**Folding quadcopter delivery drone with a cargo box**

Clinics, island shops and repair crews often need a few kilograms of goods within minutes, at places a van reaches slowly or not at all. They need an electric quadcopter that takes a cargo box out, leaves it on the ground with nobody there to unload it, and flies home. A control room flies it over the public mobile network and needs a view ahead and a view of the landing spot, also at night.

Between flights the drone rides folded in a van with its box fitted. One person lifts it out, opens it, changes the battery and loads the box, with no tools. It must stand by itself on level ground, with the box and without it. It flies over roads and houses, so a total loss of power must not let it fall freely.

It is professional equipment in the middle price class. Cost counts, but after safety. Processes and suppliers are open.

| Need | Target or limit |
|---|---|
| Cargo | 10 kg, at least 6 litres |
| Reach | 8 km out fully loaded, back without cargo, one fifth of the charge left |
| Mass with battery and empty box | 12 kg at most |
| Folded, box fitted | 600 × 350 × 550 mm (length, width, height) at most |
| Descent with no power, full cargo | 7 m/s at most |
| Weather | rain; air up to 30 °C |
| Opening, folding, battery change | by hand, no tools |
| Volume | 100 a year |

**Design reasoning**

**What 10 kg of cargo sets**

1. **Loads.** I plan on 10.3 kg empty, so 20.3 kg or 199 N loaded, about 50 N a rotor. There are three load cases:
   - Full thrust: 82 N at each motor, 1.6 times the loaded weight in all.
   - Opening of a parachute: 6 g × 20 kg = 1,200 N, of which the full box takes 630 N through its hooks.
   - Three times the full box on its hooks: 330 N.

2. **Rotors.** They are 496 mm across. Rotors of 400 mm would need about a quarter more induced power (496/400), and reach is already tight. Each is driven directly:
   - Hover takes an estimated 1.25 N m at 5,400 rpm; the motor gives 1.4 N m steadily.
   - Full thrust takes about 2 N m; the motor peaks at 2.2 N m.
   - The rotors lean 7.5° (front) and 10° (rear) about their arms, so thrust helps to yaw the aircraft: 51 N × sin 7.5° × 0.49 m = 3.3 N m a front rotor, against 1.25 N m from its drag.

**Folding four arms into 350 mm**

3. **Two levels.** The front arms lie 64 mm above the rear ones. The front pair folds back 127° and the rear pair forward 122°, one over the other. At one level the tubes would meet. One pair's hinges would have to stand about 35 mm further out (a 22.5 mm collar radius plus a 12.5 mm tube radius), on longer and heavier brackets. Folding downward would hit the box. The blades fold back along the arms.

4. **A lock without play.** Full thrust bends the fold with 82 N × 0.359 m = 29 N m. A plain latch 30 mm from the pin with 0.1 mm of play would let the motor wander 1.2 mm and would wear. Instead, a threaded collar draws an 8° cone over a tongue on the body and a half cone on the arm. Five turns free it, and it stays on the arm. A disc spring at the pin brakes the folded arm.

5. **Arm tubes.** These are carbon, 25 × 22 mm. Where the tube leaves its knuckle, 82 N × 0.315 m on 614 mm³ gives 42 MPa.

6. **Closed beams across an open bay.** The battery drops in from above, so the frame is an open channel: two 2 mm side plates and a folded tray. That is weak in twist. A 40 × 32 × 2 box tube therefore joins each pair of arms. Its torsion constant is about 76,000 mm⁴, against about 210 mm⁴ for two flat 40 × 2 plates.

**Energy**

7. **Battery.** Twelve 16 Ah cells give 44.4 V and 710 Wh in a case that fills the bay. Hover draws 4 × 1.25 N m × 565 rad/s ÷ 0.8 = 3.5 kW, about 80 A. The pack goes in through a roof hatch onto a blind-mating plug, and a strap holds it. Two fans draw air through side louvres and blow it along the cells' edges.

**Leaving the box behind**

8. **The box is the undercarriage.** Legs would have to reach past a 256 mm box and fold as well. The aircraft stands on the box, whose base is 233 × 288 mm; its edges are rounded, so about 200 × 250 mm of it touches the ground. Without it, the aircraft stands on four rubber feet, which struts on the release rack hold 230 mm apart across the aircraft and 340 mm along it. With box and pack off it weighs an estimated 6.1 kg, of which each arm is 0.8 kg, and the arms move its centre of mass far:
   - Both arms of one side straight out, the others folded: 1.6 kg × (372 − 95) mm ÷ 6.1 kg = 73 mm sideways. Feet under the rack's legs, 52 mm out, would let it tip; these stand 115 mm out.
   - Front pair opened first: (1.6 kg × (313 + 176) mm + 2.9 kg × 24 mm) ÷ 6.1 kg = 140 mm forward. The legs end at 132 mm; these feet stand at 173 mm.

   The struts pass 28 mm under the rear collars, which leaves room for fingers. They bear a landing of 3 g on two feet, but the rack behind them doesn't yet: 270 N on the front feet, 87 mm ahead of where its floor begins to hold it, on about 340 mm³ of deck and side walls gives about 70 MPa. Sintered PA12 breaks at some 45 MPa.

9. **Release.** Four studs on the box enter the rack, and a sprung slide hooks 4.1 mm under each head. The weight passes from the slide into the 4 mm rack floor, never through the servo. An eccentric moves the slide 10 mm. Against an estimated 85 N of friction and spring it needs about 0.6 N m; the servo gives 1 N m steadily and 2.5 N m at its peak.

10. **Cargo bypasses the foam.** Two webbing slings run under the floor pan up to a metal plate below the roof. Cargo hangs on the studs and not on the foam roof.

**Coming down without power**

11. **Parachute over the nose.** The roof behind belongs to the hatch, and a pod there would block the battery change. A gas generator swells a bag that throws off the lid and the 4.5 m² canopy. Two legs pull on plates screwed to the front hinge bases, 600 N each. At the eye, the 22 mm² of metal left beside the chamfered hole sees 27 MPa. The price is that the aircraft hangs 39° nose up and lands on the box's rear edge, unless a rear blade that points aft touches first; the drop test must show what that breaks.

**Eyes, links and leads**

12. **Sensors.** Two 4G modems, satellite positioning with two antennas, a gimbal camera, a landing camera, a lamp and a rangefinder serve the control room. The camera turns near its balance point: 20 g at 3 mm (assumed) asks 0.6 mN m of a 6 mN m pitch motor.

13. **Arm leads.** Two 4 mm supply leads and a signal lead run inside each tube. A grommet grips them at the fold, and a loose spiral beyond it gives 75 mm of slack, where folding takes 38 mm.

**Making, at 100 a year**

- Upper shell: ASA, injection-moulded. As the largest skin it only just earns its tool. It needs 0.7° of draft, with slides for the flanks and the front.
- Hull, hatch, nose, pod, rack and battery case: PA12, sintered. They need no tools, and closed bosses and undercuts cost nothing extra.
- Blades: PA6-GF30, moulded, 800 a year in two hands, with 0.8 mm lands at their edges.
- Box and door: moulded foam, with tapered walls.
- Side plates, ribs, rack floor and box plate: laser-cut aluminium. The tray and the backing plate are also folded.
- Hinge bases and motor mounts: milled aluminium. Knuckles and collars: turned, then milled.
- Hinge pins and rotor shafts: 420 stainless, hardened and ground.
- Bought: tubes, motor stators and magnet rings, speed controllers, bearings, servo, cells, electronics, parachute parts, connectors, slings and fasteners.

**Assembly**

1. Join tray, cradle and side plates. Screw the hinge bases to their beams, fit these in a jig, ream through and dowel.
2. Fit the power board and draw in the arm looms; add modems, fans and computer.
3. Fit out the shell on the bench, plug in its leads on service loops and lower it.
4. Fit the hull with the gimbal, then the rack.
5. Screw on the parachute's plates and the pod's brackets. Then pin the arms, plug in each motor unit and clamp it on its tube.
6. Fit propellers and pod, then battery, hatch and box.

**Service**

- Battery: slide the latch, lift the hatch, open the strap, pull the cord handle.
- Motor unit: two pinch screws, two cross screws and one connector.
- Speed controller: comes out with the cover under the motor and unplugs.

**Check against the brief**

- Cargo 10 kg: met in hover with the load centred (an estimated 1.25 N m of the 1.4 N m a motor gives), but to be measured with the larger pack and canopy, which ask 1.34 N m. Cargo about 33 mm off centre then takes two motors to 1.4 N m, so the box needs inserts that centre it; hooks and slings to be tested. Volume: met, about 7 litres (214 × 212 × 165 mm less the plates).
- Reach: **missed at full load.** At an assumed 15 m/s and hover power, 8 km takes 523 Wh out and 189 Wh back, which is the whole pack. With 5 kg it takes 531 Wh and leaves a quarter. Ten kilograms need about 1,020 Wh: with 1.25 kg more cells and the canopy below, 11.8 kg use 582 + 232 = 814 Wh. The pack and its bay must grow to that.
- Mass: met in the model, on an estimate of 10.3 kg to be weighed; probably missed with the changes. Larger pack and canopy make it 11.8 kg, and pod, bay, rack walls, fans and camera, which take more cells again, will hardly keep to the 0.2 kg that is left. The cells must hold more than today's 245 Wh a kilogram (710 Wh in 2.9 kg) and warm no more; failing that, the buyer must choose between mass and reach.
- Folded size: met, about 545 × 300 × 485 mm; to be checked with the larger bay and pod, which have 65 mm of height to grow into.
- Descent: **missed** with a plain canopy. At 7 m/s the canopy needs a drag coefficient of 1.5, which only a well-shaped one reaches. At 0.8 it would fall at 9.5 m/s. The canopy must grow to 9.5 m², which keeps 21.8 kg under 7 m/s even at 0.8, in a larger pod. How it packs there is to be worked out, and the descent then tested. With all power lost, the trigger fires from its own back-up cell; the height that opening takes is to be measured, as lower down nothing stops the fall.
- Rain: to be tested. Gasket, drained latch cup and sealed lead entries are there for it.
- View at night: missed ahead, else to be tested. The lamp lights only the landing spot, and nothing lights the view ahead. A thermal camera must look ahead from the nose, at extra cost; its room, window and lead there are to be worked out.
- Control over the mobile network: to be tested along the routes. What the aircraft does when both modems lose it is to be settled.
- Air at 30 °C: to be tested, probably missed for a long loaded hover. An estimated 28 K rise passes the 55 °C at which the aircraft lands itself. It takes off with cells of up to 35 °C, so the rise must stay under 20 K: the larger pack warms less, and stronger fans must do the rest, to be sized once its ducts are drawn.
- No tools: met for hatch, battery and box, by latch, strap and knob. The arms' collars turn by hand too, but whether a hand tightens them enough for 29 N m is to be worked out and tried.
- Standing unaided: met on level ground, by estimated weights, except on the empty box with the pack out. Without box and pack, the worst order of opening the arms leaves 33 mm before the aircraft tips over its front feet. On the empty box without the pack it isn't shown: the rear pair opened first leaves only about 10 mm, less than the estimates are good for. The front pair first leaves about 20 mm, but nobody should have to remember that, so the box's base must reach further back.
- 100 a year: met; only the shell, blades, box and door need moulds.
- Price class: not costed; parts and assembly are to be priced before release.

One more weak spot: four rotors can't hold the aircraft steady with one stopped, so any motor failure ends under the parachute. That stays open: the buyer must say whether it will do over roads and houses, and if not, each arm needs a second motor.

And another: a hard landing without the box can break the rack between its floor and the struts. Its side walls, 2.2 mm thick, must grow thicker there; how far is to be worked out for landings on two front feet and on two feet of one side, and then tested.

None of these changes is in the model below yet, and all of them hold up its release. With them in, mass, balance, folded size, loads and motor torque (1.34 of 1.4 N m) are to be redone at 11.8 kg empty, the parachute drop-tested at full load, and each order of opening the arms tried with the pack in and out.

design.py (build123d, millimetres) builds the pieces and their assembly, and ends with product, the parts list, where each made piece names the folder of its shop programs. Its other words: bodies: what moves as one, the first standing still; joins: how the copies of a body hold; joints: a tree, each at 0 in the pose drawn; stops: copies that meet at the end of a range; followers: pushed along until they touch; springs: their two ends; cables: drawn only; order: each copy with the way it comes from, and how far; show: about six seconds of the product at work; yearly: how many are made in a year; spec: the ratings, loads, sizes and flows of such a product; drives: what moves each axis; tools: tool points with their payload; balances: it walks, flies, swims or balances; tolerances: datums, sizes and fits that matter, by piece. Part 1 of 5:

FILE: design.py
"""Folding delivery quadcopter with parachute pod, release rack and foam cargo box. The nose points to -y."""
import math
from functools import cache

from build123d import *


# ---- Arms. Along an arm, x runs out from the fold pin and y toward the pin's side.
PIN_X, PIN_Y, PIN_OFFSET = 71, 121.5, 16
ARM_ANGLE, FRONT_LENGTH, REAR_LENGTH, FRONT_FOLD, REAR_FOLD = 36, 359, 351, 127, 122
FRONT_Z, REAR_Z = 365.5, 301.5
FRONT_CANT, REAR_CANT = 7.5, 10
TUBE_D, TUBE_BORE, TUBE_START = 25, 22, 9
CABLE_BORE, CABLE_EASE, GROMMET_X, GROMMET_L = 14, 0.8, -20, 8
ARM_PLUG_D, ARM_PLUG_X, ARM_SOCKET_L = 13, -77, 17  # the socket passes both cable bores; x from the rotor's axis
KEY_X, KEY_R = 15, 15.2  # the screw that clocks the tube in its knuckle
ARM_LEADS = [(4, "red", 2.1, -0.9), (4, "black", -2.1, -0.9), (2, "white", 0, 2.6)]  # diameter, colour, place in the bore

# ---- Fold joint
FACE_X, EAR_R, EAR_Z, FORK_Z, FAR_Y = 6, 6, 19, (-14.1, 12.5), -19
FORK_FLOOR, FORK_BACK, LOBE_THREAD, BRACKET_THREAD = -6.2, 8.2, 9.2, 6.2
BORE_Z, SEAT_Z = 14, 14.2  # half the cross beam's bore: as extruded, and where it is milled for the lobe
LOBE_Z, LOBE_BACK, LOBE_LEAD, LEAD_RUN_OUT = SEAT_Z - 0.02, -22, 0.6, 2.6
TAIL_X, TAIL_T, TAIL_END = 54, 8, 78
TAIL_SCREWS = [(y, z) for y in (83, 94) for z in (-9, 9)]
LOBE_SCREWS = [(-21, 12), (-13, -12)]
TAIL_DOWELS, LOBE_DOWEL, DOWEL_D, DOWEL_DEPTH = [(82, 0), (95, 0)], (-16.5, 0.5), 4, 4.5
STEP_LINE = [(59.5, 101), (47, 152)]
BRACKET_SCREWS, SUNK_HEAD_D = [(-15.5, -15.5), (-15.5, 15.5)], 9  # flush, under the collar's flange
PIN_D, PIN_HEAD_D, PIN_HEAD_H, PIN_SINK, PIN_SINK_D, PIN_THREAD = 5, 7, 4, 2.5, 7.4, 8.2
SHIM_T, BRAKE_D, BRAKE_H, PIN_DRAW = 0.5, 12, 0.7, 0.5  # the disc spring that brakes the fold, and the travel left to the pin's screw
BUSH_D, BUSH_L, BUSH_FLANGE_D, BUSH_FLANGE_T = 7, 8, 10, 1
LUG_R, LUG_Z, LUG_END, LUG_ROOT_R = 5.7, 11.5, 10, 1.5
NECK_D, KNUCKLE_END, BOND_GAP = 28, 44, 0.1
THREAD_D, THREAD_PITCH, THREAD_START, COLLAR_TURNS = 30, 1.5, 31.5, 5  # M30 x 1.5
KEEPER_AT, KEEPER_ANGLE, KEEPER_R = 10.5, 240, 18.1  # the screw that keeps the collar on
TONGUE_END, TONGUE_EDGE = 19, -4
CONE_R, CONE_ANGLE, CONE_FLAT = 16.5, 8, 13.5  # the collar seats on the tongue and on the knuckle's half cone
COLLAR_START, COLLAR_L, COLLAR_D, COLLAR_TIP_D, COLLAR_GROOVE_Z = 12, 38, 38.5, 32, 35.2
COLLAR_FLANGE_D, COLLAR_FLANGE_T, COLLAR_LIP = 45, 2.5, 4
FLUTES, FLUTE_D, FLUTE_DEPTH, SCALLOP_DEPTH = 6, 16, 0.9, 2.2
RIB_ANGLES, RIB_D, RIB_DEPTH = (18, 26, 34, 42), 8, 0.2
SEAL_GROOVE_D, SEAL_GROOVE_W, SEAL_AT = 27.5, 2, 36  # O-ring 25 x 1.5

# ---- Motor mount. The origin is where the rotor's axis crosses the tube's.
DRUM_D, DRUM_TOP, SOCKET_D, SOCKET_END, SOCKET_FLOOR = 74, 5, 29, -87, -51
DRUM_BOTTOM, NECK_X, NECK_R = -11.5, (-56, -44), 10
BAY_D, BAY_TOP, COVER_D, COVER_T, COVER_PCD = 67, 1.5, 68.6, 2, 61
FOOT_D, FOOT_Z, MOTOR_PCD = 66, 4, 35
LEAD_AT, LEAD_SLOT, PHASE_D, PHASE_PITCH = 24.5, 5, 4, 4.8
GLAND_W, GLAND_DEPTH, LEAD_SEAL_T = 8, 1.6, 2
PHASE_PLUG, PHASE_MATE_Z, SUPPLY_X, SUPPLY_CUPS_X = (6.4, 16), -2, -20, (-31, -26.5)
PINCH_X, PINCH_Z, LUG_HALF, LUG_BOTTOM, CROSS_X, CROSS_D = (-81.5, -73.5), -18, 6, -22, -67, 2
SLIT_W, SAW_D, SAW_X, SAW_Z = 1.2, 40, -77, -30
RIB_Z, RIB_PROUD, RIB_X = (-6, 0), 1, (-60, -4)
WAY_D, WAY_Z, PLUG_TAIL_L = 10.5, -4, 12
ESC_D, ESC_SCREW_Y, PAD_T = 52, 20, 0.5

# ---- Motor
SHAFT_D, SHAFT_HEAD_D, SHAFT_HEAD_H, SHAFT_THREAD = 8, 9.5, 1.5, 8.5
BEARING_D, BEARING_W, BEARING_Z = 19, 6, (4.2, 19)  # 698
STATOR_D, STATOR_BORE, STATOR_Z, STATOR_H, TEETH, MAGNETS = 62, 26, 11.5, 14, 24, 28
BELL_D, BELL_BOTTOM, BELL_TOP = 75, 11.5, 32
BELL_GROOVES, RING_GROOVE_W, RING_GROOVE_DEPTH = (13, 27.5), 1, 0.4
BELL_BORE, RING_TOP, BELL_CEILING = 69, 26, 28
HUB_SCREW_X, HUB_HOLE_D, SPARE_HOLE_Y = 8.5, 3.2, 11.5

# ---- Propeller
PIVOT_X, POST_D, BLADE_FOLD = 20, 6, 96.5
FRONT_STOW, REAR_STOW, STOW_BLADE = 4, 1.5, 93
SADDLE_T, SADDLE_W, CHEEK_X, CHEEK_Y = 2.5, 16, 10.5, 3.2
WASHER_T, ROOT_T, ROOT_R, GATE_X = 0.5, 6, 8.5, 8.3
DISCS, DISC_H = 3, 0.65  # in series they are 0.6 from free and 0.45 from flat: 240 N, and 135 to 325 N over the stack's scatter of 0.3
POST_H = 2 * WASHER_T + ROOT_T + DISCS * DISC_H
CAP_L, CAP_W, CAP_T, CAP_SLOT, CAP_SINK_D, CAP_SINK = 52, 12, 2.8, (22, 5), 6, 1.4
EDGE_LAND = 0.8
# radius, trailing edge, leading edge, rise, twist, thickness, camber. A rotor lifts 51 N at 5,400 rpm and 1.25 N m, and 82 N at 6,900 rpm and 2 N m
BLADE_ROWS = [(26, -7, 7, 0, 0, 5, 0.3), (34, -10, 10, 0, 2, 5.6, 0.6), (50, -22, 13.5, 0.4, 14, 4.6, 1.2), (80, -19, 14, 0.5, 18, 3.6, 2.1), (120, -14.5, 14.5, 0.6, 16, 2.9, 1.8),
              (160, -11, 14, 0.7, 13.5, 2.4, 1.5), (200, -8, 13, 0.8, 11.5, 1.9, 1.3), (230, -6.5, 11.5, 0.9, 10.5, 1.6, 1.1), (248, -6.5, 6.5, 1, 10, 1.3, 0.8)]

# ---- Frame
PLATE_T, TRAY_T, TRAY_Z, TRAY_WALL, TRAY_Y, TRAY_NOSE = 2, 1.5, 292, 17, (-76, 76), (44, -114)
SIDE_SCREW_Y, SIDE_SCREW_Z, TRAY_CLINCH_D, HULL_CLINCH_D = (-66, 0, 66), 302, 5.4, 4.2
BEAM_Y, BEAM_X, BEAM_MITRE = (102, 142), 53.5, 13.7  # box tube 40 x 32 x 2; x: its half length at its middle
BEAM_NOTCHES, NOTCH_DEPTHS, NOTCH_R = (42.5, 29.5), (3.5, 37), (3, 4.2)  # where each web ends, how deep the lobe's seat is milled from it, and its corners
BEAM_WAY, BEAM_WAY_D, WEB_WAY_D = (14, 112), 15, 18  # the way of each front arm's leads, and that of both rear arms'
STRAP_Y, STRAP_W, STRAP_T, STRAP_RAIL = 6, 20, 1.5, (380, 386)
WELL_SCREWS, WELL_TOP, WELL_Y, DUCT_X, DUCT_Z = [(-53, 374), (-25, 314), (27, 314), (36, 373)], 397, (-76, 74), 49.7, (322, 345)
WELL_X, WELL_WALL, WELL_RAIL, WELL_OUTLET = 45, 1.4, 3.4, (-71, -33, 299, 319)  # the cooling air runs between this wall and the pack
FAN_X, FAN_AT, FAN_SIZE, FAN_T, FAN_FLANGE, FAN_BORE, FAN_PITCH = 50, (67.5, 382), 30, 7, 3.5, 27, 24  # standard 30 mm fan
DECK_POSTS = [(x, y) for x in (-30, 30) for y in (114, 137)]
POST_X = 47  # the screws' heads stand beside the pack
RACK_POSTS = [(x, y) for x in (-POST_X, POST_X) for y in (-56, 46)]
HULL_SCREWS = [(-37, -96), (37, -96), (-POST_X, 20), (POST_X, 20)]
LEAD_WAY = (-7, 7, -85, -60)  # the rack's leads lie in this slot of the tray
DAMPERS = [(x, y) for x in (-24, 24) for y in (-108, -89)]
MODEM_SCREWS, MODEM_Z = (-24, 24), 360

# ---- Fuselage: half outlines from the end of the straight side to the middle
WALL, SEAM = 2, 0.2
DRAFT, DRAFT_Z, EAVES_R = 0.7, 345, 2.5
COVE_R, SHUT_OFF = 1.2, 5  # inside the eaves and the pucks' wells; degrees of lean where a mould's steel shuts on steel
SIDE_FRONT, SIDE_REAR = (63.6, -100), (61.5, 88)
NOSE_PLAN = [(61.5, -126), (53, -152), (38, -168.5), (20, -176.5), (0, -179)]
CHIN_FACETS = [(279, -112, -116), (304, -120, -138), (346, -141, -181), (362, -141, -181)]  # z, y at the side, y across the middle
TAIL_PLAN = [(60.5, 115), (57.5, 138), (53, 157), (45, 168), (30, 174.5), (0, 176.5)]
CREST_PLAN = [(55, 108), (41, 129), (27, 144), (18, 153), (9, 159), (0, 161)]
BELLY_Z, KEEL_Z, RAMP_Y = 290, 280.5, (60, 77)
HULL_LEVELS = [(279, NOSE_PLAN, TAIL_PLAN), (361, NOSE_PLAN, TAIL_PLAN)]
SHELL_LEVELS = [*HULL_LEVELS, (420, NOSE_PLAN, CREST_PLAN)]
ROOF_Y, ROOF_Z, ROOF_R, HOOD_Y, HOOD_TIP, CROWN_R = -12, 416, 540, -85, (-185, 370), 350
CHIN_SEAM_Y, CHIN_SEAM_Z, KEEL_SEAM_Y = -100.6, FRONT_Z - EAR_Z, 100
ARCH = (38, 31)
HATCH_OUTLINE, HATCH_T = [(52, -85, 7), (46.5, 107.5, 7)], 2.4
GASKET_Y, GASKET_W, GASKET_T, GASKET_SQUEEZE, LEDGE_T = (-82.4, 102.2), 3, 4, 1.4, 1.6  # the play of latch and tongue takes 0.25 of the squeeze
HATCH_RIB_X, HATCH_RIB_Y, HATCH_RIB_H, HATCH_RIB_FLOOR, RIB_BOND = 41, (-76, 70), 6.5, 401.6, 0.25  # an elastic bond line takes up the nylon's growth in the sun
LIFTERS, LIFTER_L, HOOK_Y, HOOK_X = [(-38.5, 93), (38.5, 93)], 14, (102.7, 104.7, 107), 7
GROOVE_X, GROOVE_R, GROOVE_DEPTH = 22, 22, 0.8
PUCKS = [(-122, 393, 417.5), (148, 385, 406)]  # y, seat, top
PUCK_D, PUCK_TOP_D, PUCK_SCREW_X = 40, 37.5, 15
PUCK_PLAY, PUCK_WELL_T, PUCK_FOOT_T = 0.2, 1.6, 2.4
VENT_Y, VENT_Z, VENTS, VENT_PITCH = -153, 384, 11, 5.8
PANEL_OUTLINE, PANEL_T = [(-80, 346, 10), (85, 367, 11), (84, 397, 11), (-74, 389, 9)], 1.6
LOUVRE_PITCH, LOUVRE_SLOPE = 2.4, 5
PANEL_RIM, PANEL_SINK, LOUVRE_GAP, LOUVRE_FALL, LOUVRE_TIES, MESH_T = 4, 1, 1.1, 35, 25, 0.5  # the slots fall outward, and a tie crosses them every 25
LATCH_Y, LATCH_STROKE, LATCH_SCREW_X, BUTTON_X, BUTTON_Y, BUTTON = 113, 4, 7, 39.5, 114, (10.2, 9.2)
BUTTON_DEPTH, BUTTON_BOSSES, BUTTON_BAR_Z, BUTTON_BAR_W = 10, [(29, 115), (49.5, 114)], (383, 387), 9
CHIN_SCREWS, TAIL_SCREW_X, TAIL_SCREW_Z = [(x, -169.5, CHIN_SEAM_Z) for x in (-9.5, 9.5)], 24, 288
SPEAKER_Y, SPEAKER_D, HOSE_AT, HOSE_D = 159, 26, (35, 165), 4
LINK_ANTENNA, TAIL_ANTENNA_Z, NOSE_ANTENNA_Y = (56, 14, 0.4), 354, -218  # length, width, thickness
BUNG_AT, BUNG_D, BUNG_H = (27, -145, 385), 8, 5  # the trigger's lead leaves the hood here, under the pod

# ---- Nose: y, half width, half width of the flats
NOSE_TIP, NOSE_ROOT, NOSE_Z, NOSE_BEVEL = (-269, 21.5, 11.5), (-165, 39.5, 29), (341.5, 371.5), 5.5
NOSE_SEAT_Y, NOSE_PAD_Y, WINDOW, WINDOW_Z = -178.4, -173.8, (20, 13), 362
NOSE_FACET_Z, NOSE_FACET_BACK = 352.5, 1.5
NOSE_END_Y = -169  # the flanks end on a land of 1.3, short of running out on the shell
NOSE_SCREWS = [(x, z) for x in (-17, 17) for z in (351, 364)]
LAMP_Y, LAMP_D, EYE_Y, EYE_D = -203, 22, -229, 16

# ---- Gimbal
GIMBAL_Z, GIMBAL_WALL_Y, PITCH_Y = 297, -120, -153
ROLL_D, ROLL_STATOR_L, ROLL_L, BARREL_D, BARREL_X = 26, 8, 18, 22, 18
PITCH_D, PITCH_FACE_X, PITCH_L, ROLL_SCREW_X, PITCH_SCREW_Z = 17, 15, 8, 6.5, 4.5

# ---- Parachute pod. Its own frame lies in the lid's rim, y to the rear.
POD_AT, POD_TILT = (0, -202, 442), 15
POD_OUTLINE = [(34, -4, 30), (66.5, 9, 18), (66.5, 88, 36), (30, 123.5, 70)]
POD_WAIST = [(32, -0.5, 28), (63, 12, 18), (63, 82, 33), (28, 114, 62)]
POD_HIP = [(29, 3.5, 26), (57.5, 15.5, 18), (57.5, 79, 31), (27, 110, 60)]
POD_KNEE = [(28, 5, 26), (56, 17, 18), (56, 78, 30), (26, 107, 58)]
POD_FOOT = [(25, 10, 24), (47, 22, 16), (47, 74, 26), (22, 99, 48)]
POD_RIM_Z, POD_WAIST_Z, POD_HIP_Z, POD_KNEE_Z, POD_FOOT_Z, LID_BAND = -3, -27, -37, -50, -72, 35
POD_SIDE_X, POD_BRACKET_T = 64.2, 3.2
POD_SCREWS, STAY_SCREW = [(-127, 411), (-118, 411)], (-102, 392)
CHEEK_T, CHEEK_SCREW = 3, (4, 25.5)  # its head stands outside the collar's flange
BRIDLE_EYE, BRIDLE_EYE_D, BRIDLE_AT = (-11, 28.5), 6, (53, 46, -56)  # the eye on its plate, and where each leg enters the tub
BAG_Z, GENERATOR_AT, GENERATOR_D = (-50, -46), (0, 21, -56.5), 13
TRIGGER_AT, TRIGGER, TRIGGER_SCREWS, TRIGGER_SOCKET, TRIGGER_SOCKET_SIZE = (32, 36, -55.5), (18, 28, 9), [(5, -9), (5, 9)], (-5, 6), (6, 7)  # screws and socket from its middle

# ---- Release rack
RACK_X, RACK_Y, RACK_MID, RACK_TOP, RACK_LEG_Z, RACK_LEG_T, RACK_SKIRT_Z = 62.4, 129, -3, 275, 237, 10, 258.5
HUMP_Y, FEET_AT, FOOT_H = (-69, 58), (115, 170), 9
STRUT_ROOT, STRUT_W, STRUT_H = (44, 127), 14, 14  # from the legs out to the feet; a landing of 3 g on two feet bends a strut with 24 MPa, but the rack's deck and side walls behind it with about 70, too much for PA12: they must grow thicker
FLOOR_Z, FLOOR_T, FLOOR_SIZE = 260, 4, (119, 190)  # thicker than the studs' necks are long, so that it always guides them
FLOOR_SCREWS = [(x, y) for x in (-52, 52) for y in (-82, 82)]
STUDS = [(x, y) for x in (-26, 26) for y in (-60, 60)]
STUD_HEAD_D, STUD_NECK_D, STUD_SHANK_D, HEAD_CLEAR, GUIDE_PLAY = 15, 6, 7, 0.7, 0.25
SLIDE_Z, SLIDE_X, SLIDE_Y, STROKE, OVERRUN = FLOOR_Z + FLOOR_T + 0.05, 38, (-82, 70), 10, 0.8
CAM_Z, CAM_R, CAM_X, CAM_T, HORN_ARM = 277.5, 9.5, 15, 4, 9
TAB_X, TAB_TOP, TAB_Y = (10.5, 26), 280, CAM_R - STROKE / 2
SPRING_Z, SPRING_D, SPRING_L = 272, 7, 35
SERVO_HOLES = [(y, z) for y in (-34, 14) for z in (-5, 5)]  # standard 40 x 20 servo
SERVO_FEET = [(-15, -34), (-15, 14)]
USB_AT, SWITCH_AT = (7, 270), (46, 265)
SWITCH_TRAVEL, SWITCH_HOLES, SWITCH_T = (-0.3, 0.8), [(-3.25, -6.5), (3.25, -6.5)], 5.8  # subminiature microswitch

# ---- Cargo box
BOX_H, BOX_R, BOX_WALL, BOX_DRAFT = 256, 16, 22, 0.6
BOX_TOP, BOX_BOTTOM = (110, -116, 112), (116.5, -160, 128)  # half width, front, rear
SLOT_X, SLOT_W, SLOT_L, SLOT_Y = -82, 7, 43, (RACK_MID - 68, RACK_MID + 68)
BOX_PLATE_T, BOX_PLATE_Y, PAD_X = 1.5, (-100, 96), 63
BACKING_X, BACKING_Y, BACKING_T, BACKING_RIM = (-71, 81), 87, 2, 18  # its flanges' ends, and their distance from the rack's middle
SLING_X, SLING_W, SLING_T, SLING_BAR, SLING_SLOT, SLING_SLOT_L = (-52, 62), 25, 1.2, 5, 2.5, 27.5
DOOR_X, DOOR_TAPER, DOOR_TONGUE, DOOR_TILT, DOOR_GAP = -74, 7, 10, 20, 0.4
KNOB_Z, KNOB_FLOOR_X, KNOB_POCKET_D, KNOB_BODY_D, KNOB_SQUARE, DOOR_CAM_X, DOOR_CAM_L = 198, -92, 54, 19, 7, -70, 48
PAN_X, PAN_Y, PAN_T, PAN_RIM = (-72, 87), (-121, 92), 1, 16

# ---- Battery and electronics
PACK_X, PACK_Y, PACK_STEP_X, PACK_STEP_Y, PACK_Z, PACK_STEP_Z, PACK_WALL, PACK_PLAY = 43.2, (-79, 98.6), 31, 85, (TRAY_Z + TRAY_T, 401), (344, 396), 1.4, 0.4
CELLS, CELL = 12, (83, 158, 7.9)  # the case leaves the stack 9.9 to swell, a tenth of its height
DOME_X, DOME_Y, DOME_TOP, FOAM_T = 32, (-68, 62), 405.7, 16  # the pad's pocket in the case's roof
BOARD_Z, BOARD_T, UNIT_BOARD_T, BOARD_X, BOARD_Y, SOCKET_Y = REAR_Z + BORE_Z + PLATE_T + 8, 2, 1.6, 44, (87, 159), 92
BLADE_X, GUIDE_X, PLUG_SCREWS = 14, 24.5, [(-32, SOCKET_Y), (32, SOCKET_Y)]
SIGNAL_PINS = [(2.54 * (k - 1.5), y) for y in (-1.27, 1.27) for k in range(4)]
FRONT_TERMINALS, REAR_TERMINALS = [(31, 101, -45), (39.5, 107, -53)], [(15.5, 154.5, 90), (5.5, 154.5, 90)]  # plus and minus on the left: x, y and the lug's heading; each pair stands abreast, so that no lug passes the other pole
TERMINAL_THREADS, TERMINAL_D, TERMINAL_H, RING_T, BARREL_OD, BARREL_AT, BARREL_L = (4, 3), 7, 6, 1, 5.2, 5, 8  # M4 for plus and M3 for minus, so that they can't be swapped
CONTROLLER_PLUG, BUTTON_PLUG, COMPUTER_PLUG, TRIGGER_PLUG, PLUG_H = (40.3, 119), (40.3, 138), (-30, 148.4), (7.5, 106), 6
FRONT_CAN_PLUG, REAR_CAN_PLUG, FAN_PLUGS = (21, 100.2), (25, 155.4), [(-6, 106), (-13.5, 106)]
DECK_RISE, DAMPER_H = 25, 6
FC_SIZE, HEADER_H = (58, 29, 16), 4
FC_PORTS = {"supply": (24, 6, 6), "servo rail": (-24, 6, 6), "computer": (15, 6, 6), "RTK": (16, -8, 6), "rack": (0, 8, 13), "nose": (0, -8, 8), "gimbal": (-16, -8, 6)}  # x, y, width
COMPUTER_PORTS = {"supply": (-20, 140.6, 6), "speaker": (0, 140.6, 6), "left modem": (21, 110.4, 6), "right modem": (-21, 110.4, 6), "controller": (12, 110.4, 6), "cameras": (-10, 110.4, 9)}
RTK_PORTS = {"controller": (16, 112.2, 6), "front antenna": (-8, 112.2, 4), "rear antenna": (-20, 112.2, 4)}
HANDLE_Y, HANDLE_EYE_D = (-25, 35), 3.4  # the cord's eyes lie evenly about the pack's centre of mass

UP, DOWN = (0, 0, 1), (0, 0, -1)
ON = (Align.CENTER, Align.CENTER, Align.MIN)
CUT = Mode.SUBTRACT
TAP_PITCH = {2: 0.4, 2.5: 0.45, 3: 0.5, 4: 0.7, 5: 0.8}
CLEAR = {2: 2.4, 2.2: 2.6, 2.9: 3.4, 3: 3.4, 4: 4.5, 5: 5.5}
PILOT = {2.2: 1.75, 2.9: 2.3}


# ---------------------------------------------------------------- helpers
def sin(a):
    return math.sin(math.radians(a))


def cos(a):
    return math.cos(math.radians(a))


def tan(a):
    return math.tan(math.radians(a))


def circle_of(d, count, start=0):
    return [(d / 2 * cos(start + k * 360 / count), d / 2 * sin(start + k * 360 / count)) for k in range(count)]


def both_sides(half):
    """A whole outline from its +x half."""
    return [*half, *((-p[0], *p[1:]) for p in reversed(half) if p[0])]


def outline(corners, plane=Plane.XY):
    """A face from corners (x, y) or (x, y, radius)."""
    edges, runs = [], []
    for before, here, after in zip(corners[-1:] + corners[:-1], corners, corners[1:] + corners[:1]):
        p, r = Vector(*here[:2]), here[2] if len(here) > 2 else 0
        a, b = (Vector(*before[:2]) - p).normalized(), (Vector(*after[:2]) - p).normalized()
        half = a.get_angle(b) / 2
        runs.append((p + a * (r / tan(half)), p + (a + b).normalized() * (r / sin(half) - r), p + b * (r / tan(half))) if r else (p, None, p))
    for (start, middle, end), following in zip(runs, runs[1:] + runs[:1]):
        if middle is not None:
            edges.append(Edge.make_three_point_arc(start, middle, end))
        if (following[0] - end).length > 1e-6:
            edges.append(Edge.make_line(end, following[0]))
    return plane * Face(Wire(edges))


def rectangle(x0, x1, y0, y1, r=0, plane=Plane.XY):
    return outline([(x0, y0, r), (x1, y0, r), (x1, y1, r), (x0, y1, r)], plane)


def level(z):
    return Plane.XY.offset(z)


def side(x):
    """The plane at x, in which points are (y, z)."""
    return Plane.YZ.offset(x)


def across(y):
    """The plane at y, in which points are (x, z)."""
    return Plane.XZ.offset(-y)


def seat(at, up):
    return Plane(origin=at, z_dir=up).location


def block(x0, x1, y0, y1, z0, z1, mode=Mode.ADD):
    with Locations(((x0 + x1) / 2, (y0 + y1) / 2, (z0 + z1) / 2)):
        Box(abs(x1 - x0), abs(y1 - y0), abs(z1 - z0), mode=mode)


def wedge(x0, x1, y0, y1, z0, z1, mode=Mode.ADD):
    """A block that widens by its draft from z0 to z1."""
    more, (x0, x1) = abs(z1 - z0) * tan(DRAFT), sorted((x0, x1))
    loft([rectangle(x0, x1, y0, y1, 0, level(z0)), rectangle(x0 - more, x1 + more, y0 - more, y1 + more, 0, level(z1))], mode=mode)


def drafted_posts(points, d, high, mode=Mode.ADD):
    with Locations(*points):
        Cone(d / 2, d / 2 + high * tan(DRAFT), high, align=ON, mode=mode)


def posts(points, along, d, length, mode=Mode.ADD):
    with Locations(*(seat(p, along) for p in points)):
        Cylinder(d / 2, length, align=ON, mode=mode)


def holes(points, along, d, depth):
    posts(points, along, d, depth, CUT)


def tapped(points, along, d, depth):
    """Blind threads, drilled three pitches deeper."""
    core, floor = d - TAP_PITCH[d], depth + 3 * TAP_PITCH[d]
    holes(points, along, d, depth)
    holes(points, along, core, floor)
    with Locations(*(seat(Vector(p) + Vector(along) * floor, along) for p in points)):
        Cone(core / 2, 0, core / 2 / tan(59), align=ON, mode=CUT)


def lead_ins(points, along, d, size=0.3):
    with Locations(*(seat(p, along) for p in points)):
        Cone(d / 2 + size, d / 2 - size, 2 * size, align=ON, mode=CUT)


def dowel_holes(points, along, depth):
    """Blind, reamed, and drilled a little deeper."""
    core, floor = DOWEL_D - 0.2, depth + 0.8
    holes(points, along, DOWEL_D, depth)
    holes(points, along, core, floor)


def at_z(points, z):
    return [(x, y, z) for x, y in points]


def at_x(points, x):
    return [(x, y, z) for y, z in points]


def spin(profile, mode=Mode.ADD):
    """Revolves a profile of (radius, z) about z."""
    revolve(outline(profile, Plane.XZ), Axis.Z, mode=mode)


def ring_groove(d, z):
    revolve(rectangle(d / 2 - RING_GROOVE_DEPTH, d / 2 + 1, z, z + RING_GROOVE_W, 0, Plane.XZ), Axis.Z, mode=CUT)


def to_arm(x, y):
    """A place in the plan of the rear left corner, along and across its arm."""
    x, y = x - PIN_X, y - PIN_Y
    return x * cos(ARM_ANGLE) + y * sin(ARM_ANGLE), x * sin(ARM_ANGLE) - y * cos(ARM_ANGLE) + PIN_OFFSET


def to_plan(s, n):
    n -= PIN_OFFSET
    return PIN_X + s * cos(ARM_ANGLE) + n * sin(ARM_ANGLE), PIN_Y + s * sin(ARM_ANGLE) - n * cos(ARM_ANGLE)


class Corner:
    """One arm's frames: root at the fold, motor on the rotor's axis; its propeller stands parked degrees off square."""

    def __init__(self, name, sx, sy, parked):
        self.name, self.sx, self.sy, self.parked = name, sx, sy, parked
        self.z, cant, length, self.fold = (FRONT_Z, FRONT_CANT, FRONT_LENGTH, FRONT_FOLD) if sy < 0 else (REAR_Z, REAR_CANT, REAR_LENGTH, REAR_FOLD)
        self.out = Vector(sx * cos(ARM_ANGLE), sy * sin(ARM_ANGLE))
        self.aside = Vector(sx * sin(ARM_ANGLE), -sy * cos(ARM_ANGLE))
        self.pin = Vector(sx * PIN_X, sy * PIN_Y, self.z)
        self.origin = self.pin - self.aside * PIN_OFFSET
        self.fold_axis = self.out.cross(self.aside)
        self.up = Vector(UP) * cos(cant) + self.aside * sin(cant)
        self.clockwise = sx * sy < 0
        self.root = Plane(self.origin, self.out, self.fold_axis).location
        self.along = Plane(self.origin, self.aside, self.out).location
        self.motor = Plane(self.origin + self.out * length, self.out, self.up).location
        self.hub = self.motor * Rot(0, 0, 90 + parked)


CORNERS = [Corner("front left", 1, -1, 1), Corner("front right", -1, -1, -3.5), Corner("rear left", 1, 1, 0), Corner("rear right", -1, 1, 1)]


# ---------------------------------------------------------------- standard parts
def hex_socket(z, af, depth):
    with BuildSketch(level(z)) as socket:
        RegularPolygon(af / 2, 6, major_radius=False)
    extrude(socket.sketch, -depth, mode=CUT)


@cache
def make_button_screw(d, length):
    head, high, key = {3: (5.7, 1.65, 2), 4: (7.6, 2.2, 2.5)}[d]
    with BuildPart() as screw:
        spin([(0, -length), (0.39 * d, -length), (d / 2, 0.12 * d - length), (d / 2, 0), (head / 2, 0), (head / 2, 0.15 * high), (0.455 * head, 0.4 * high), (0.21 * head, high), (0, high)])
        hex_socket(high, key, 0.6 * high)
    return screw.part


@cache
def make_cap_screw(d, length):
    head, key = {2: (3.8, 1.5), 3: (5.5, 2.5)}[d]
    with BuildPart() as screw:
        spin([(0, -length), (0.38 * d, -length), (d / 2, 0.12 * d - length), (d / 2, 0), (head / 2, 0), (head / 2, 0.9 * d), (0.455 * head, d), (0, d)])
        hex_socket(d, key, 0.55 * d)
    return screw.part


@cache
def make_countersunk_screw(d, length):
    head, high, key = {4: (8.96, 2.48, 2.5)}[d]
    with BuildPart() as screw:
        spin([(0, -length), (0.39 * d, -length), (d / 2, 0.12 * d - length), (d / 2, -high), (head / 2, 0), (0, 0)])
        hex_socket(0, key, 0.6 * high)
    return screw.part


@cache
def make_tapping_screw(d, length):
    head, high = {2.2: (4.2, 1.8), 2.9: (5.5, 2.4)}[d]
    with BuildPart() as screw:
        spin([(0, -length), (0.1 * d, -length), (d / 2, 0.8 * d - length), (d / 2, 0), (head / 2, 0), (head / 2, 0.58 * high), (0.33 * head, high), (0, high)])
        with Locations((0, 0, high)):
            Box(0.5 * head, 0.12 * head, high, mode=CUT)
            Box(0.12 * head, 0.5 * head, high, mode=CUT)
    return screw.part


@cache
def make_set_screw(d, length):
    with BuildPart() as screw:
        spin([(0, -length), (0.38 * d, -length), (d / 2, 0.12 * d - length), (d / 2, 0), (0, 0)])
        hex_socket(0, {2: 0.9, 3: 1.5}[d], 0.6 * d)
    return screw.part


@cache
def make_ring(bore, d, length):
    with BuildPart() as ring:
        Cylinder(d / 2, length, align=ON)
        Hole(bore / 2)
    return ring.part


@cache
def make_clinch_nut(d):
    body, high, shank = {3: (6.3, 1.5, 4.2), 4: (7.9, 2, 5.4)}[d]
    with BuildPart() as nut:
        spin([(d / 2, -0.9), (shank / 2, -0.9), (shank / 2, 0), (body / 2, 0), (body / 2, high), (d / 2, high)])
    return nut.part


@cache
def make_lock_nut(d):
    af, hexagon, high = {5: (8, 4.7, 6.2)}[d]
    with BuildPart() as nut:
        with BuildSketch():
            RegularPolygon(af / 2, 6, major_radius=False)
        extrude(amount=hexagon)
        spin([(0, hexagon), (0.47 * af, hexagon), (0.4 * af, high), (0, high)])
        Hole(d / 2)
    return nut.part


@cache
def make_spacer(d, af, length, stud=0):
    """A hexagon spacer, tapped through, or with a stud at its foot."""
    with BuildPart() as spacer:
        with BuildSketch():
            RegularPolygon(af / 2, 6, major_radius=False)
        extrude(amount=length)
        holes([(0, 0, length)], DOWN, d, 5.5 if stud else length)
        if stud:
            posts([(0, 0, 0)], DOWN, d, stud)
    return spacer.part


def make_bearing_outer_ring():
    with BuildPart() as ring:
        spin([(5.8, 0.3), (8.2, 0.3), (8.2, 0), (BEARING_D / 2, 0), (BEARING_D / 2, BEARING_W), (8.2, BEARING_W), (8.2, BEARING_W - 0.3), (5.8, BEARING_W - 0.3)])
    return ring.part


def make_o_ring():
    with BuildPart() as ring:
        Torus((TUBE_D + 1.5) / 2, 0.75)
    return ring.part


def make_bush():
    with BuildPart() as bush:
        spin([(PIN_D / 2 + 0.01, -BUSH_L + BUSH_FLANGE_T), (BUSH_D / 2, -BUSH_L + BUSH_FLANGE_T), (BUSH_D / 2, 0), (BUSH_FLANGE_D / 2, 0), (BUSH_FLANGE_D / 2, BUSH_FLANGE_T), (PIN_D / 2 + 0.01, BUSH_FLANGE_T)])
    return bush.part


@cache
def make_dowel(length):
    with BuildPart() as dowel:
        Cylinder(DOWEL_D / 2, length, align=ON)
        chamfer(dowel.edges().filter_by(GeomType.CIRCLE), 0.4)
    return dowel.part


@cache
def make_disc_spring(bore, d, thick, high):
    """As fitted; its outer rim stands on z = 0."""
    with BuildPart() as spring:
        spin([(bore / 2, high - thick), (d / 2 - 0.3, 0), (d / 2, 0), (d / 2, thick), (bore / 2 + 0.3, high), (bore / 2, high)])
    return spring.part


# ---------------------------------------------------------------- fold joint
def cone_radius(x):
    return CONE_R - (x - COLLAR_START) * tan(CONE_ANGLE)


TAIL_WAY = (-cos(ARM_ANGLE), -sin(ARM_ANGLE), 0)
TAIL_HOLES, TAIL_DOWEL_HOLES = ([(*to_arm(TAIL_X, y), z) for y, z in points] for points in (TAIL_SCREWS, TAIL_DOWELS))
NEAR_Y = PIN_OFFSET + EAR_R


def make_hinge_base():
    tail_root = PIN_Y + ((TAIL_X - PIN_X) * sin(ARM_ANGLE) - EAR_R) / cos(ARM_ANGLE)
    lobe_root = PIN_Y + (LOBE_BACK - (TAIL_X - TAIL_T - PIN_X) * cos(ARM_ANGLE)) / sin(ARM_ANGLE)
    plan = [(FACE_X, NEAR_Y, EAR_R), (FACE_X, FAR_Y, 1), (LOBE_BACK, FAR_Y, 3), (*to_arm(TAIL_X - TAIL_T, lobe_root), 6),
            (*to_arm(TAIL_X - TAIL_T, TAIL_END), 2), (*to_arm(TAIL_X, TAIL_END), 1), (*to_arm(TAIL_X, tail_root), 5.2)]
    ledge = [to_arm(*p) for p in (*STEP_LINE, (20, STEP_LINE[1][1]), (20, 70), (STEP_LINE[0][0], 70))]
    tongue = [(FACE_X, NECK_D / 2 + 0.05), (FACE_X, CONE_R), (COLLAR_START, CONE_R), (TONGUE_END, cone_radius(TONGUE_END)), (TONGUE_END, NECK_D / 2 + 0.05)]
    with BuildPart() as lip:
        revolve(outline(tongue), Axis.X)
        block(0, TONGUE_END + 1, TONGUE_EDGE, -20, -EAR_Z, EAR_Z, Mode.INTERSECT)
    with BuildPart() as base:
        extrude(outline(plan), EAR_Z, both=True)
        for way in (1, -1):  # ledges for the cross beam
            extrude(outline(ledge, level(way * LOBE_Z)), EAR_Z, dir=(0, 0, way), mode=CUT)
        chamfer([e for e in base.edges() if abs(abs(e.center().Z) - LOBE_Z) < 0.01 and e.center().X < LOBE_BACK + 0.01], LOBE_LEAD)
        extrude(outline(plan) - grown(outline(ledge), -LEAD_RUN_OUT), LOBE_Z, both=True)  # the lead-in stops short of the ledge's wall
        extrude(rectangle(FORK_BACK, NEAR_Y + 8, *FORK_Z, 3.2, side(FORK_FLOOR)), 20, dir=(1, 0, 0), mode=CUT)
        add(lip.part)
        holes([(FACE_X, 0, 0)], (-1, 0, 0), CABLE_BORE, 38)
        lead_ins([(FACE_X, 0, 0)], (-1, 0, 0), CABLE_BORE, CABLE_EASE)
        holes([(0, PIN_OFFSET, EAR_Z)], DOWN, PIN_D, 2 * EAR_Z)
        holes([(0, PIN_OFFSET, EAR_Z)], DOWN, PIN_SINK_D, PIN_SINK)
        holes([(0, PIN_OFFSET, -EAR_Z)], UP, PIN_HEAD_D, EAR_Z)  # the pin's head slides in this ear
        lead_ins([(0, PIN_OFFSET, -EAR_Z)], UP, PIN_HEAD_D)
        for way in (1, -1):
            tapped(at_z(LOBE_SCREWS, way * LOBE_Z), (0, 0, -way), 4, LOBE_THREAD)
            dowel_holes(at_z([LOBE_DOWEL], way * LOBE_Z), (0, 0, -way), DOWEL_DEPTH)
        holes(TAIL_HOLES, TAIL_WAY, 4, TAIL_T)
        holes(TAIL_DOWEL_HOLES, TAIL_WAY, DOWEL_D, TAIL_T)
        tapped(at_x(BRACKET_SCREWS, FACE_X), (-1, 0, 0), 4, BRACKET_THREAD)
    return base.part


def lug_outline(fold):
    """The knuckle's lug; its flank meets the edge of the fork's floor when the arm is folded."""
    reach, bearing = math.hypot(FORK_FLOOR, EAR_R), math.degrees(math.atan2(EAR_R, FORK_FLOOR)) - fold
    normal = bearing + math.degrees(math.acos(LUG_R / reach))
    flank = lambda x: PIN_OFFSET + (LUG_R - x * cos(normal)) / sin(normal)
    crest, end = CONE_R + 0.2, LUG_END + 1
    foot = (LUG_R - (crest - PIN_OFFSET) * sin(normal)) / cos(normal)
    run_out = [(end, crest), (foot, crest, 3.1)] if foot < LUG_END else [(end, flank(end))]
    return [(end, 0), *run_out, (-LUG_R, flank(-LUG_R), LUG_R), (-LUG_R, PIN_OFFSET - LUG_R, LUG_R), (FACE_X, PIN_OFFSET - LUG_R, LUG_ROOT_R), (FACE_X, 0)]


SOCKET_R = TUBE_D / 2 + BOND_GAP
KNUCKLE_OUTSIDE = [(NECK_D / 2, KNUCKLE_END), (THREAD_D / 2, KNUCKLE_END - 1), (THREAD_D / 2, THREAD_START), (NECK_D / 2, THREAD_START), (NECK_D / 2, FACE_X)]
KNUCKLE_INSIDE = [(SOCKET_R + 0.4, KNUCKLE_END), (SOCKET_R, KNUCKLE_END - 0.4), (SOCKET_R, TUBE_START), (CABLE_BORE / 2, TUBE_START), (CABLE_BORE / 2, FACE_X)]
KNUCKLE_CONE = [(cone_radius(TONGUE_END), TONGUE_END), (CONE_R, COLLAR_START), (CONE_R, LUG_END)]

def arm_knuckle(fold):
    with BuildPart() as half_cone:
        revolve(outline([(x, r) for r, x in [(SOCKET_R, TONGUE_END), *KNUCKLE_CONE, (SOCKET_R, LUG_END)]]), Axis.X)
        block(0, KNUCKLE_END, 0, 20, -CONE_FLAT, CONE_FLAT, Mode.INTERSECT)
    with BuildPart() as knuckle:
        extrude(outline(lug_outline(fold)), LUG_Z, both=True)
        split(bisect_by=side(LUG_END), keep=Keep.BOTTOM)
        revolve(outline([(x, r) for r, x in [(0, KNUCKLE_END), *KNUCKLE_OUTSIDE, (0, FACE_X)]]), Axis.X)
        add(half_cone.part)
        revolve(outline([(x, r) for r, x in [(0, KNUCKLE_END), *KNUCKLE_INSIDE, (0, FACE_X)]]), Axis.X, mode=CUT)
        lead_ins([(FACE_X, 0, 0)], (1, 0, 0), CABLE_BORE, CABLE_EASE)
        lead_ins([(0, PIN_OFFSET, LUG_Z)], DOWN, BUSH_D)
        holes([(0, PIN_OFFSET, LUG_Z)], DOWN, BUSH_D, 2 * LUG_Z)
        holes([(KEY_X, 0, 0)], (0, 1, 0), 3, CONE_R + 1)
    return knuckle.part


def make_front_knuckle():
    return arm_knuckle(FRONT_FOLD)


def make_rear_knuckle():
    return arm_knuckle(REAR_FOLD)


def make_arm_grommet():
    """It grips the arm's leads in the hinge base, so that folding draws on their slack in the tube and not on the board."""
    with BuildPart() as grommet:
        Cylinder(CABLE_BORE / 2, GROMMET_L, align=ON)
        for d, _, x, y in ARM_LEADS:
            holes([(x, y, 0)], UP, d, GROMMET_L)
    return grommet.part


def make_arm_socket():
    """On the arm's loom, whose slack lets it out of the tube's end: it is mated there, before the motor mount goes on."""
    with BuildPart() as socket:
        spin([(0, -ARM_SOCKET_L), (ARM_PLUG_D / 2 - 1.5, -ARM_SOCKET_L), (ARM_PLUG_D / 2, 4 - ARM_SOCKET_L), (ARM_PLUG_D / 2, 0), (0, 0)])
        with BuildSketch():
            Circle(5)
            with Locations((0, 5)):
                Rectangle(2.1, 1.7)  # keyway
        extrude(amount=-8, mode=CUT)
    return socket.part


def make_arm_plug():
    """It goes into the motor mount from the tube's side, bare leads first; its tail is sealed in the way to the controller's bay."""
    shoulder, tail = SOCKET_FLOOR - ARM_PLUG_X, WAY_D / 2 - 0.05
    with BuildPart() as plug:
        spin([(0, -7.5), (4.5, -7.5), (5, -7), (5, 0), (ARM_PLUG_D / 2, 0), (ARM_PLUG_D / 2, shoulder), (tail, shoulder), (tail, shoulder + PLUG_TAIL_L - 0.6), (tail - 0.6, shoulder + PLUG_TAIL_L), (0, shoulder + PLUG_TAIL_L)])
        block(-1, 1, 4, 5.8, -7, 0)  # key
    return plug.part


# The pin's screw draws its head onto a disc spring: 490 N on the bushes' flanges brake the fold with 1 N m, 3 N at the motor.
PIN_Z = -LUG_Z - BUSH_FLANGE_T - SHIM_T - BRAKE_H
PIN_L, PIN_R, PIN_HEAD_R = EAR_Z - PIN_SINK - PIN_DRAW - PIN_Z, PIN_D / 2 - 0.015, PIN_HEAD_D / 2 - 0.02
PIN_PROFILE = [(0, -PIN_HEAD_H), (PIN_HEAD_R - 0.3, -PIN_HEAD_H), (PIN_HEAD_R, 0.3 - PIN_HEAD_H), (PIN_HEAD_R, 0), (PIN_R, 0), (PIN_R, PIN_L - 0.3), (PIN_R - 0.3, PIN_L), (0, PIN_L)]


def make_hinge_pin():
    with BuildPart() as pin:
        spin(PIN_PROFILE)
        tapped([(0, 0, PIN_L)], DOWN, 3, PIN_THREAD)
    return pin.part


# The collar can run 2 mm past its seat before it meets anything else: that takes up 0.28 of scatter and wear in the cones' radii.
GRIP_END, NUT_Z = COLLAR_L - 5.5, KEEPER_AT + 4
KEEPER_WAY = Vector(cos(KEEPER_ANGLE), sin(KEEPER_ANGLE))
COLLAR_OUTSIDE = [(COLLAR_FLANGE_D / 2, 0), (COLLAR_FLANGE_D / 2, COLLAR_FLANGE_T), (COLLAR_D / 2, COLLAR_FLANGE_T), (COLLAR_D / 2, GRIP_END),
                  (COLLAR_TIP_D / 2, GRIP_END + 2.5), (COLLAR_TIP_D / 2, COLLAR_L - 1), (COLLAR_TIP_D / 2 - 1, COLLAR_L)]
LIP_R, LIP_Z, RELIEF_R, RELIEF_W = TUBE_D / 2 + 0.25, COLLAR_L - COLLAR_LIP, THREAD_D / 2 + 0.2, 3
CONE_L = (CONE_R - RELIEF_R) / tan(CONE_ANGLE)
COLLAR_INSIDE = [(LIP_R, COLLAR_L), (LIP_R, LIP_Z), (RELIEF_R, LIP_Z), (RELIEF_R, LIP_Z - RELIEF_W), (THREAD_D / 2, LIP_Z - RELIEF_W), (THREAD_D / 2, NUT_Z),
                 (RELIEF_R, NUT_Z), (RELIEF_R, CONE_L), (CONE_R, 0)]
FLUTE_R, SCALLOP_R, RIB_R = COLLAR_D / 2 - FLUTE_DEPTH + FLUTE_D / 2, COLLAR_FLANGE_D / 2 - SCALLOP_DEPTH + FLUTE_D / 2, COLLAR_D / 2 - RIB_DEPTH + RIB_D / 2


def make_lock_collar():
    with BuildPart() as collar:
        spin(COLLAR_OUTSIDE + COLLAR_INSIDE)
        ring_groove(COLLAR_TIP_D, COLLAR_GROOVE_Z)
        holes([(0, 0, SEAL_AT - SEAL_GROOVE_W / 2)], UP, SEAL_GROOVE_D, SEAL_GROOVE_W)
        holes(at_z(circle_of(2 * FLUTE_R, FLUTES), COLLAR_FLANGE_T), UP, FLUTE_D, COLLAR_L)
        holes(at_z(circle_of(2 * SCALLOP_R, FLUTES), 0), UP, FLUTE_D, COLLAR_FLANGE_T)
        for angle in RIB_ANGLES:
            holes(at_z(circle_of(2 * RIB_R, FLUTES, angle), COLLAR_FLANGE_T + 0.5), UP, RIB_D, COLLAR_L)
        holes([(0, 0, KEEPER_AT)], KEEPER_WAY, 3, COLLAR_D)
    return collar.part


@cache
def make_arm_tube(arm_length, cant):
    """Roll-wrapped carbon tube, in the motor's frame. Its supplier drills it in one jig: the key holes set the rotor's cant, one for a left arm and one for a right."""
    with BuildPart() as tube:
        length = arm_length + SOCKET_FLOOR - TUBE_START
        posts([(SOCKET_FLOOR, 0, 0)], (-1, 0, 0), TUBE_D, length)
        holes([(SOCKET_FLOOR, 0, 0)], (-1, 0, 0), TUBE_BORE, length)
        holes([(CROSS_X, -TUBE_D, 0)], (0, 1, 0), CROSS_D + 0.1, 2 * TUBE_D)
        for way in (1, -1):
            holes([(KEY_X - arm_length, 0, 0)], (0, way * cos(cant), sin(cant)), 3.1, TUBE_D)
    return tube.part


# ---------------------------------------------------------------- motor mount and motor
BAY_BOTTOM = DRUM_BOTTOM + COVER_T
COVER_HOLES, MOTOR_HOLES = circle_of(COVER_PCD, 4, 45), circle_of(MOTOR_PCD, 4, 45)
SINK_Y, SINK_D, SHOULDER_X, SOCKET_BORE, HUB_BORE, COVER_THREAD = 2 - LUG_HALF, 6, (-52, -40), TUBE_D + 0.05, 16, 7


def drum_plan(grow, neck):
    """The drum with its neck, which runs out into the socket."""
    with BuildSketch() as plan:
        Circle(DRUM_D / 2 + grow)
        add(outline([*neck, *((x, -y) for x, y in reversed(neck))]))
        fillet([v for v in plan.vertices() if NECK_X[1] + 1 < v.X < -10 and abs(v.Y) > 1], NECK_R - grow)
    return plan.sketch


def socket_section():
    with BuildSketch() as section:
        Circle(SOCKET_D / 2)
        add(rectangle(-LUG_HALF, LUG_HALF, LUG_BOTTOM, 0))
        fillet([v for v in section.vertices() if abs(abs(v.X) - LUG_HALF) < 0.01 and LUG_BOTTOM + 1 < v.Y < -1], 2)
    return section.sketch


def bay_plan():
    with BuildSketch() as plan:
        Circle(BAY_D / 2)
        with PolarLocations(COVER_PCD / 2 + 1, 4, 45):
            Circle(4.5, mode=CUT)
        fillet([v for v in plan.vertices() if abs(v.Y) > 5 and math.hypot(v.X, v.Y) > BAY_D / 2 - 0.01], 3.5)
    return plan.sketch


PHASES = [(LEAD_AT, k * PHASE_PITCH) for k in (-1, 0, 1)]


def lead_slot(z, width=LEAD_SLOT):
    with BuildSketch(level(z)) as slot:
        SlotCenterPoint(PHASES[1], PHASES[2], width)
    return slot.sketch


def make_lead_seal():
    """Squeezed by the motor's foot round the three phases, it keeps rain that runs through the motor off the controller."""
    with BuildPart() as seal:
        extrude(lead_slot(0, GLAND_W - 0.2), LEAD_SEAL_T, dir=UP)
        holes(at_z(PHASES, 0), UP, PHASE_D, LEAD_SEAL_T)
    return seal.part


def make_motor_mount():
    r, bay, section = SOCKET_D / 2, bay_plan(), socket_section()
    run_out = [(SOCKET_END, DRUM_D / 2 + 2), (RIB_X[1] - 6, DRUM_D / 2 + 2), (RIB_X[1] + 4, DRUM_D / 2 - 1)]
    drum = drum_plan(0, [(0, r - 0.2), (NECK_X[1], r - 0.2), (NECK_X[0], r / 2)])
    rib = drum_plan(RIB_PROUD, [(0, r + RIB_PROUD), (RIB_X[0] + 4, r + RIB_PROUD), (RIB_X[0], r - 2)]) & outline(run_out + [(x, -y) for x, y in reversed(run_out)])
    with BuildPart() as lug:
        extrude(side(SOCKET_END) * section, 25, dir=(1, 0, 0))
        extrude(outline([(SOCKET_END, -12), (SOCKET_END, LUG_BOTTOM + 3), (SOCKET_END + 3, LUG_BOTTOM), (-70, LUG_BOTTOM), (-62, -14), (-62, -12)], Plane.XZ), r, both=True, mode=Mode.INTERSECT)
    with BuildPart() as mount:
        posts([(SOCKET_END, 0, 0)], (1, 0, 0), SOCKET_D, -SOCKET_END - DRUM_D / 3)
        for z, way in ((DRUM_TOP, 1), (DRUM_BOTTOM, -1)):  # the socket falls to the drum
            extrude(outline([(SHOULDER_X[0], way * r), (SHOULDER_X[1], z), (0, z), (0, way * (r + 1)), (SHOULDER_X[0], way * (r + 1))], Plane.XZ), 20, both=True, mode=CUT)
        add(lug.part)
        extrude(drum.moved(Pos(0, 0, DRUM_BOTTOM)), DRUM_TOP - DRUM_BOTTOM, dir=UP)
        extrude(rib.moved(Pos(0, 0, RIB_Z[0])), RIB_Z[1] - RIB_Z[0], dir=UP)
        holes([(SOCKET_END, 0, 0)], (1, 0, 0), SOCKET_BORE, SOCKET_FLOOR - SOCKET_END)
        lead_ins([(SOCKET_END, 0, 0)], (1, 0, 0), SOCKET_BORE)
        holes([(SOCKET_FLOOR, 0, WAY_Z)], (1, 0, 0), WAY_D, 22)
        holes([(0, 0, DRUM_TOP)], DOWN, FOOT_D + 0.1, DRUM_TOP - FOOT_Z)
        holes([(0, 0, DRUM_BOTTOM)], UP, COVER_D + 0.4, COVER_T)
        extrude(bay.moved(Pos(0, 0, BAY_BOTTOM)), BAY_TOP - BAY_BOTTOM, mode=CUT)
        holes([(0, 0, DRUM_TOP)], DOWN, HUB_BORE, 5)
        extrude(lead_slot(DRUM_TOP), 5, dir=DOWN, mode=CUT)
        extrude(lead_slot(FOOT_Z, GLAND_W), GLAND_DEPTH, dir=DOWN, mode=CUT)
        holes(at_z(MOTOR_HOLES, DRUM_TOP), DOWN, CLEAR[4], 5)
        tapped(at_z(COVER_HOLES, BAY_BOTTOM), UP, 3, COVER_THREAD)
        extrude(rectangle(SOCKET_END - SAW_D, SAW_X + SAW_D / 2, SAW_Z - SAW_D / 2, SAW_Z + SAW_D / 2, SAW_D / 2, Plane.XZ), SLIT_W / 2, both=True, mode=CUT)
        holes([(x, 0, PINCH_Z) for x in PINCH_X], (0, 1, 0), 3, LUG_HALF)
        holes([(x, 0, PINCH_Z) for x in PINCH_X], (0, -1, 0), CLEAR[3], LUG_HALF)
        holes([(x, SINK_Y, PINCH_Z) for x in PINCH_X], (0, -1, 0), SINK_D, SOCKET_D)
        holes([(CROSS_X, -SOCKET_D, 0)], (0, 1, 0), CROSS_D, 2 * SOCKET_D)
    return mount.part


ESC_HOLES = [(0, -ESC_SCREW_Y), (0, ESC_SCREW_Y)]


def make_mount_cover():
    with BuildPart() as cover:
        Cylinder(COVER_D / 2, COVER_T, align=ON)
        with Locations(*COVER_HOLES, *ESC_HOLES):
            Hole(CLEAR[3] / 2)
    return cover.part


def make_thermal_pad():
    with BuildPart() as pad:
        Cylinder(ESC_D / 2, PAD_T, align=ON)
        with Locations(*ESC_HOLES):
            Hole(2.5)
    return pad.part


def make_speed_controller():
    """Board on its heat spreader: six MOSFETs, bulk capacitors, processor, and the sockets that meet the phase plug and the supply plug as the cover goes on."""
    with BuildPart() as esc:
        Cylinder(ESC_D / 2, 3, align=ON)
        with Locations((9, 0, 3)):
            with GridLocations(8, 11, 2, 3):
                Box(6, 8, 1.5, align=ON)
        for y in (-13, 13):
            posts([(-17, y, 5)], (1, 0, 0), 5, 16)
        block(-8, -1, -3.5, 3.5, 3, 4.2)
        mate = PHASE_MATE_Z - BAY_BOTTOM - PAD_T
        for x in (LEAD_AT, SUPPLY_X):
            block(x - PHASE_PLUG[0] / 2, x + PHASE_PLUG[0] / 2, -PHASE_PLUG[1] / 2, PHASE_PLUG[1] / 2, 0.5, mate - 0.3)
            holes([(x, y, mate) for _, y in PHASES], DOWN, 3.6, 6)
            lead_ins([(x, y, mate - 0.3) for _, y in PHASES], DOWN, 3.6, 0.5)
        posts(at_z(ESC_HOLES, 3), UP, 6, 3)
        holes(at_z(ESC_HOLES, 0), UP, 3, 6)
    return esc.part


def make_phase_plug():
    """Soldered to the motor's phases while the bay is open, and stuck to its roof with soft tape that lets it find the socket."""
    with BuildPart() as plug:
        block(-PHASE_PLUG[0] / 2, PHASE_PLUG[0] / 2, -PHASE_PLUG[1] / 2 - 2, PHASE_PLUG[1] / 2 + 2, PHASE_MATE_Z, BAY_TOP)
        with Locations(*((0, y, PHASE_MATE_Z) for x, y in PHASES)):
            Cylinder(1.75, 4.5, align=(Align.CENTER, Align.CENTER, Align.MAX))
        chamfer(plug.edges().group_by(Axis.Z)[0], 0.6)
    return plug.part


def make_supply_plug():
    """Soldered to the arm plug's leads while the bay is open, and stuck to its roof like the phase plug. Its middle pin is coaxial, for CAN."""
    with BuildPart() as plug:
        block(SUPPLY_CUPS_X[0], SUPPLY_X + PHASE_PLUG[0] / 2, -PHASE_PLUG[1] / 2, PHASE_PLUG[1] / 2, PHASE_MATE_Z, BAY_TOP)
        with Locations(*((SUPPLY_X, y, PHASE_MATE_Z) for x, y in PHASES)):
            Cylinder(1.75, 4.5, align=(Align.CENTER, Align.CENTER, Align.MAX))
        chamfer(plug.edges().group_by(Axis.Z)[0], 0.6)
        block(*SUPPLY_CUPS_X, -5, 5, WAY_Z - 3.4, PHASE_MATE_Z)
    return plug.part


CARRIER_TOP = BEARING_Z[1] + BEARING_W + 1
CARRIER_OUTSIDE = [(FOOT_D / 2 - 0.3, FOOT_Z), (FOOT_D / 2, FOOT_Z + 0.3), (FOOT_D / 2, 8), (21, 8), (21, STATOR_Z), (STATOR_BORE / 2 - 0.02, STATOR_Z),
                   (STATOR_BORE / 2 - 0.02, CARRIER_TOP - 0.5), (STATOR_BORE / 2 - 0.52, CARRIER_TOP)]
CARRIER_INSIDE = [(8.5, CARRIER_TOP), (8.5, CARRIER_TOP - 1), (BEARING_D / 2, CARRIER_TOP - 1), (BEARING_D / 2, FOOT_Z + 0.4), (BEARING_D / 2 + 0.4, FOOT_Z)]


def make_stator_carrier():
    with BuildPart() as carrier:
        spin(CARRIER_OUTSIDE + CARRIER_INSIDE)
        holes(at_z(MOTOR_HOLES, FOOT_Z), UP, 4, STATOR_Z - FOOT_Z)
        extrude(lead_slot(FOOT_Z), STATOR_Z - FOOT_Z, dir=UP, mode=CUT)
    return carrier.part


def make_motor_stator():
    with BuildPart() as stator:
        with BuildSketch():
            Circle(STATOR_D / 2)
            Circle(STATOR_D / 2 - 1.2, mode=CUT)
            with PolarLocations(STATOR_D / 2, TEETH, 180 / TEETH):
                Rectangle(4, 1.6, mode=CUT)
            with PolarLocations(25, TEETH):
                Rectangle(10.4, 2.8)
            Circle(21)
            Circle(STATOR_BORE / 2, mode=CUT)
        extrude(amount=STATOR_H)
        with Locations((0, 0, STATOR_H / 2)):
            with PolarLocations(25.6, TEETH):  # coils
                Box(7, 5.4, STATOR_H + 4)
    return stator.part


def make_motor_magnet_ring():
    with BuildPart() as ring:
        Cylinder(BELL_BORE / 2 - 0.02, RING_TOP - STATOR_Z, align=ON)
        Hole(STATOR_D / 2 + 2)
        with PolarLocations(STATOR_D / 2 + 1.35, MAGNETS):
            Box(1.9, 5.6, STATOR_H, align=ON)
    return ring.part
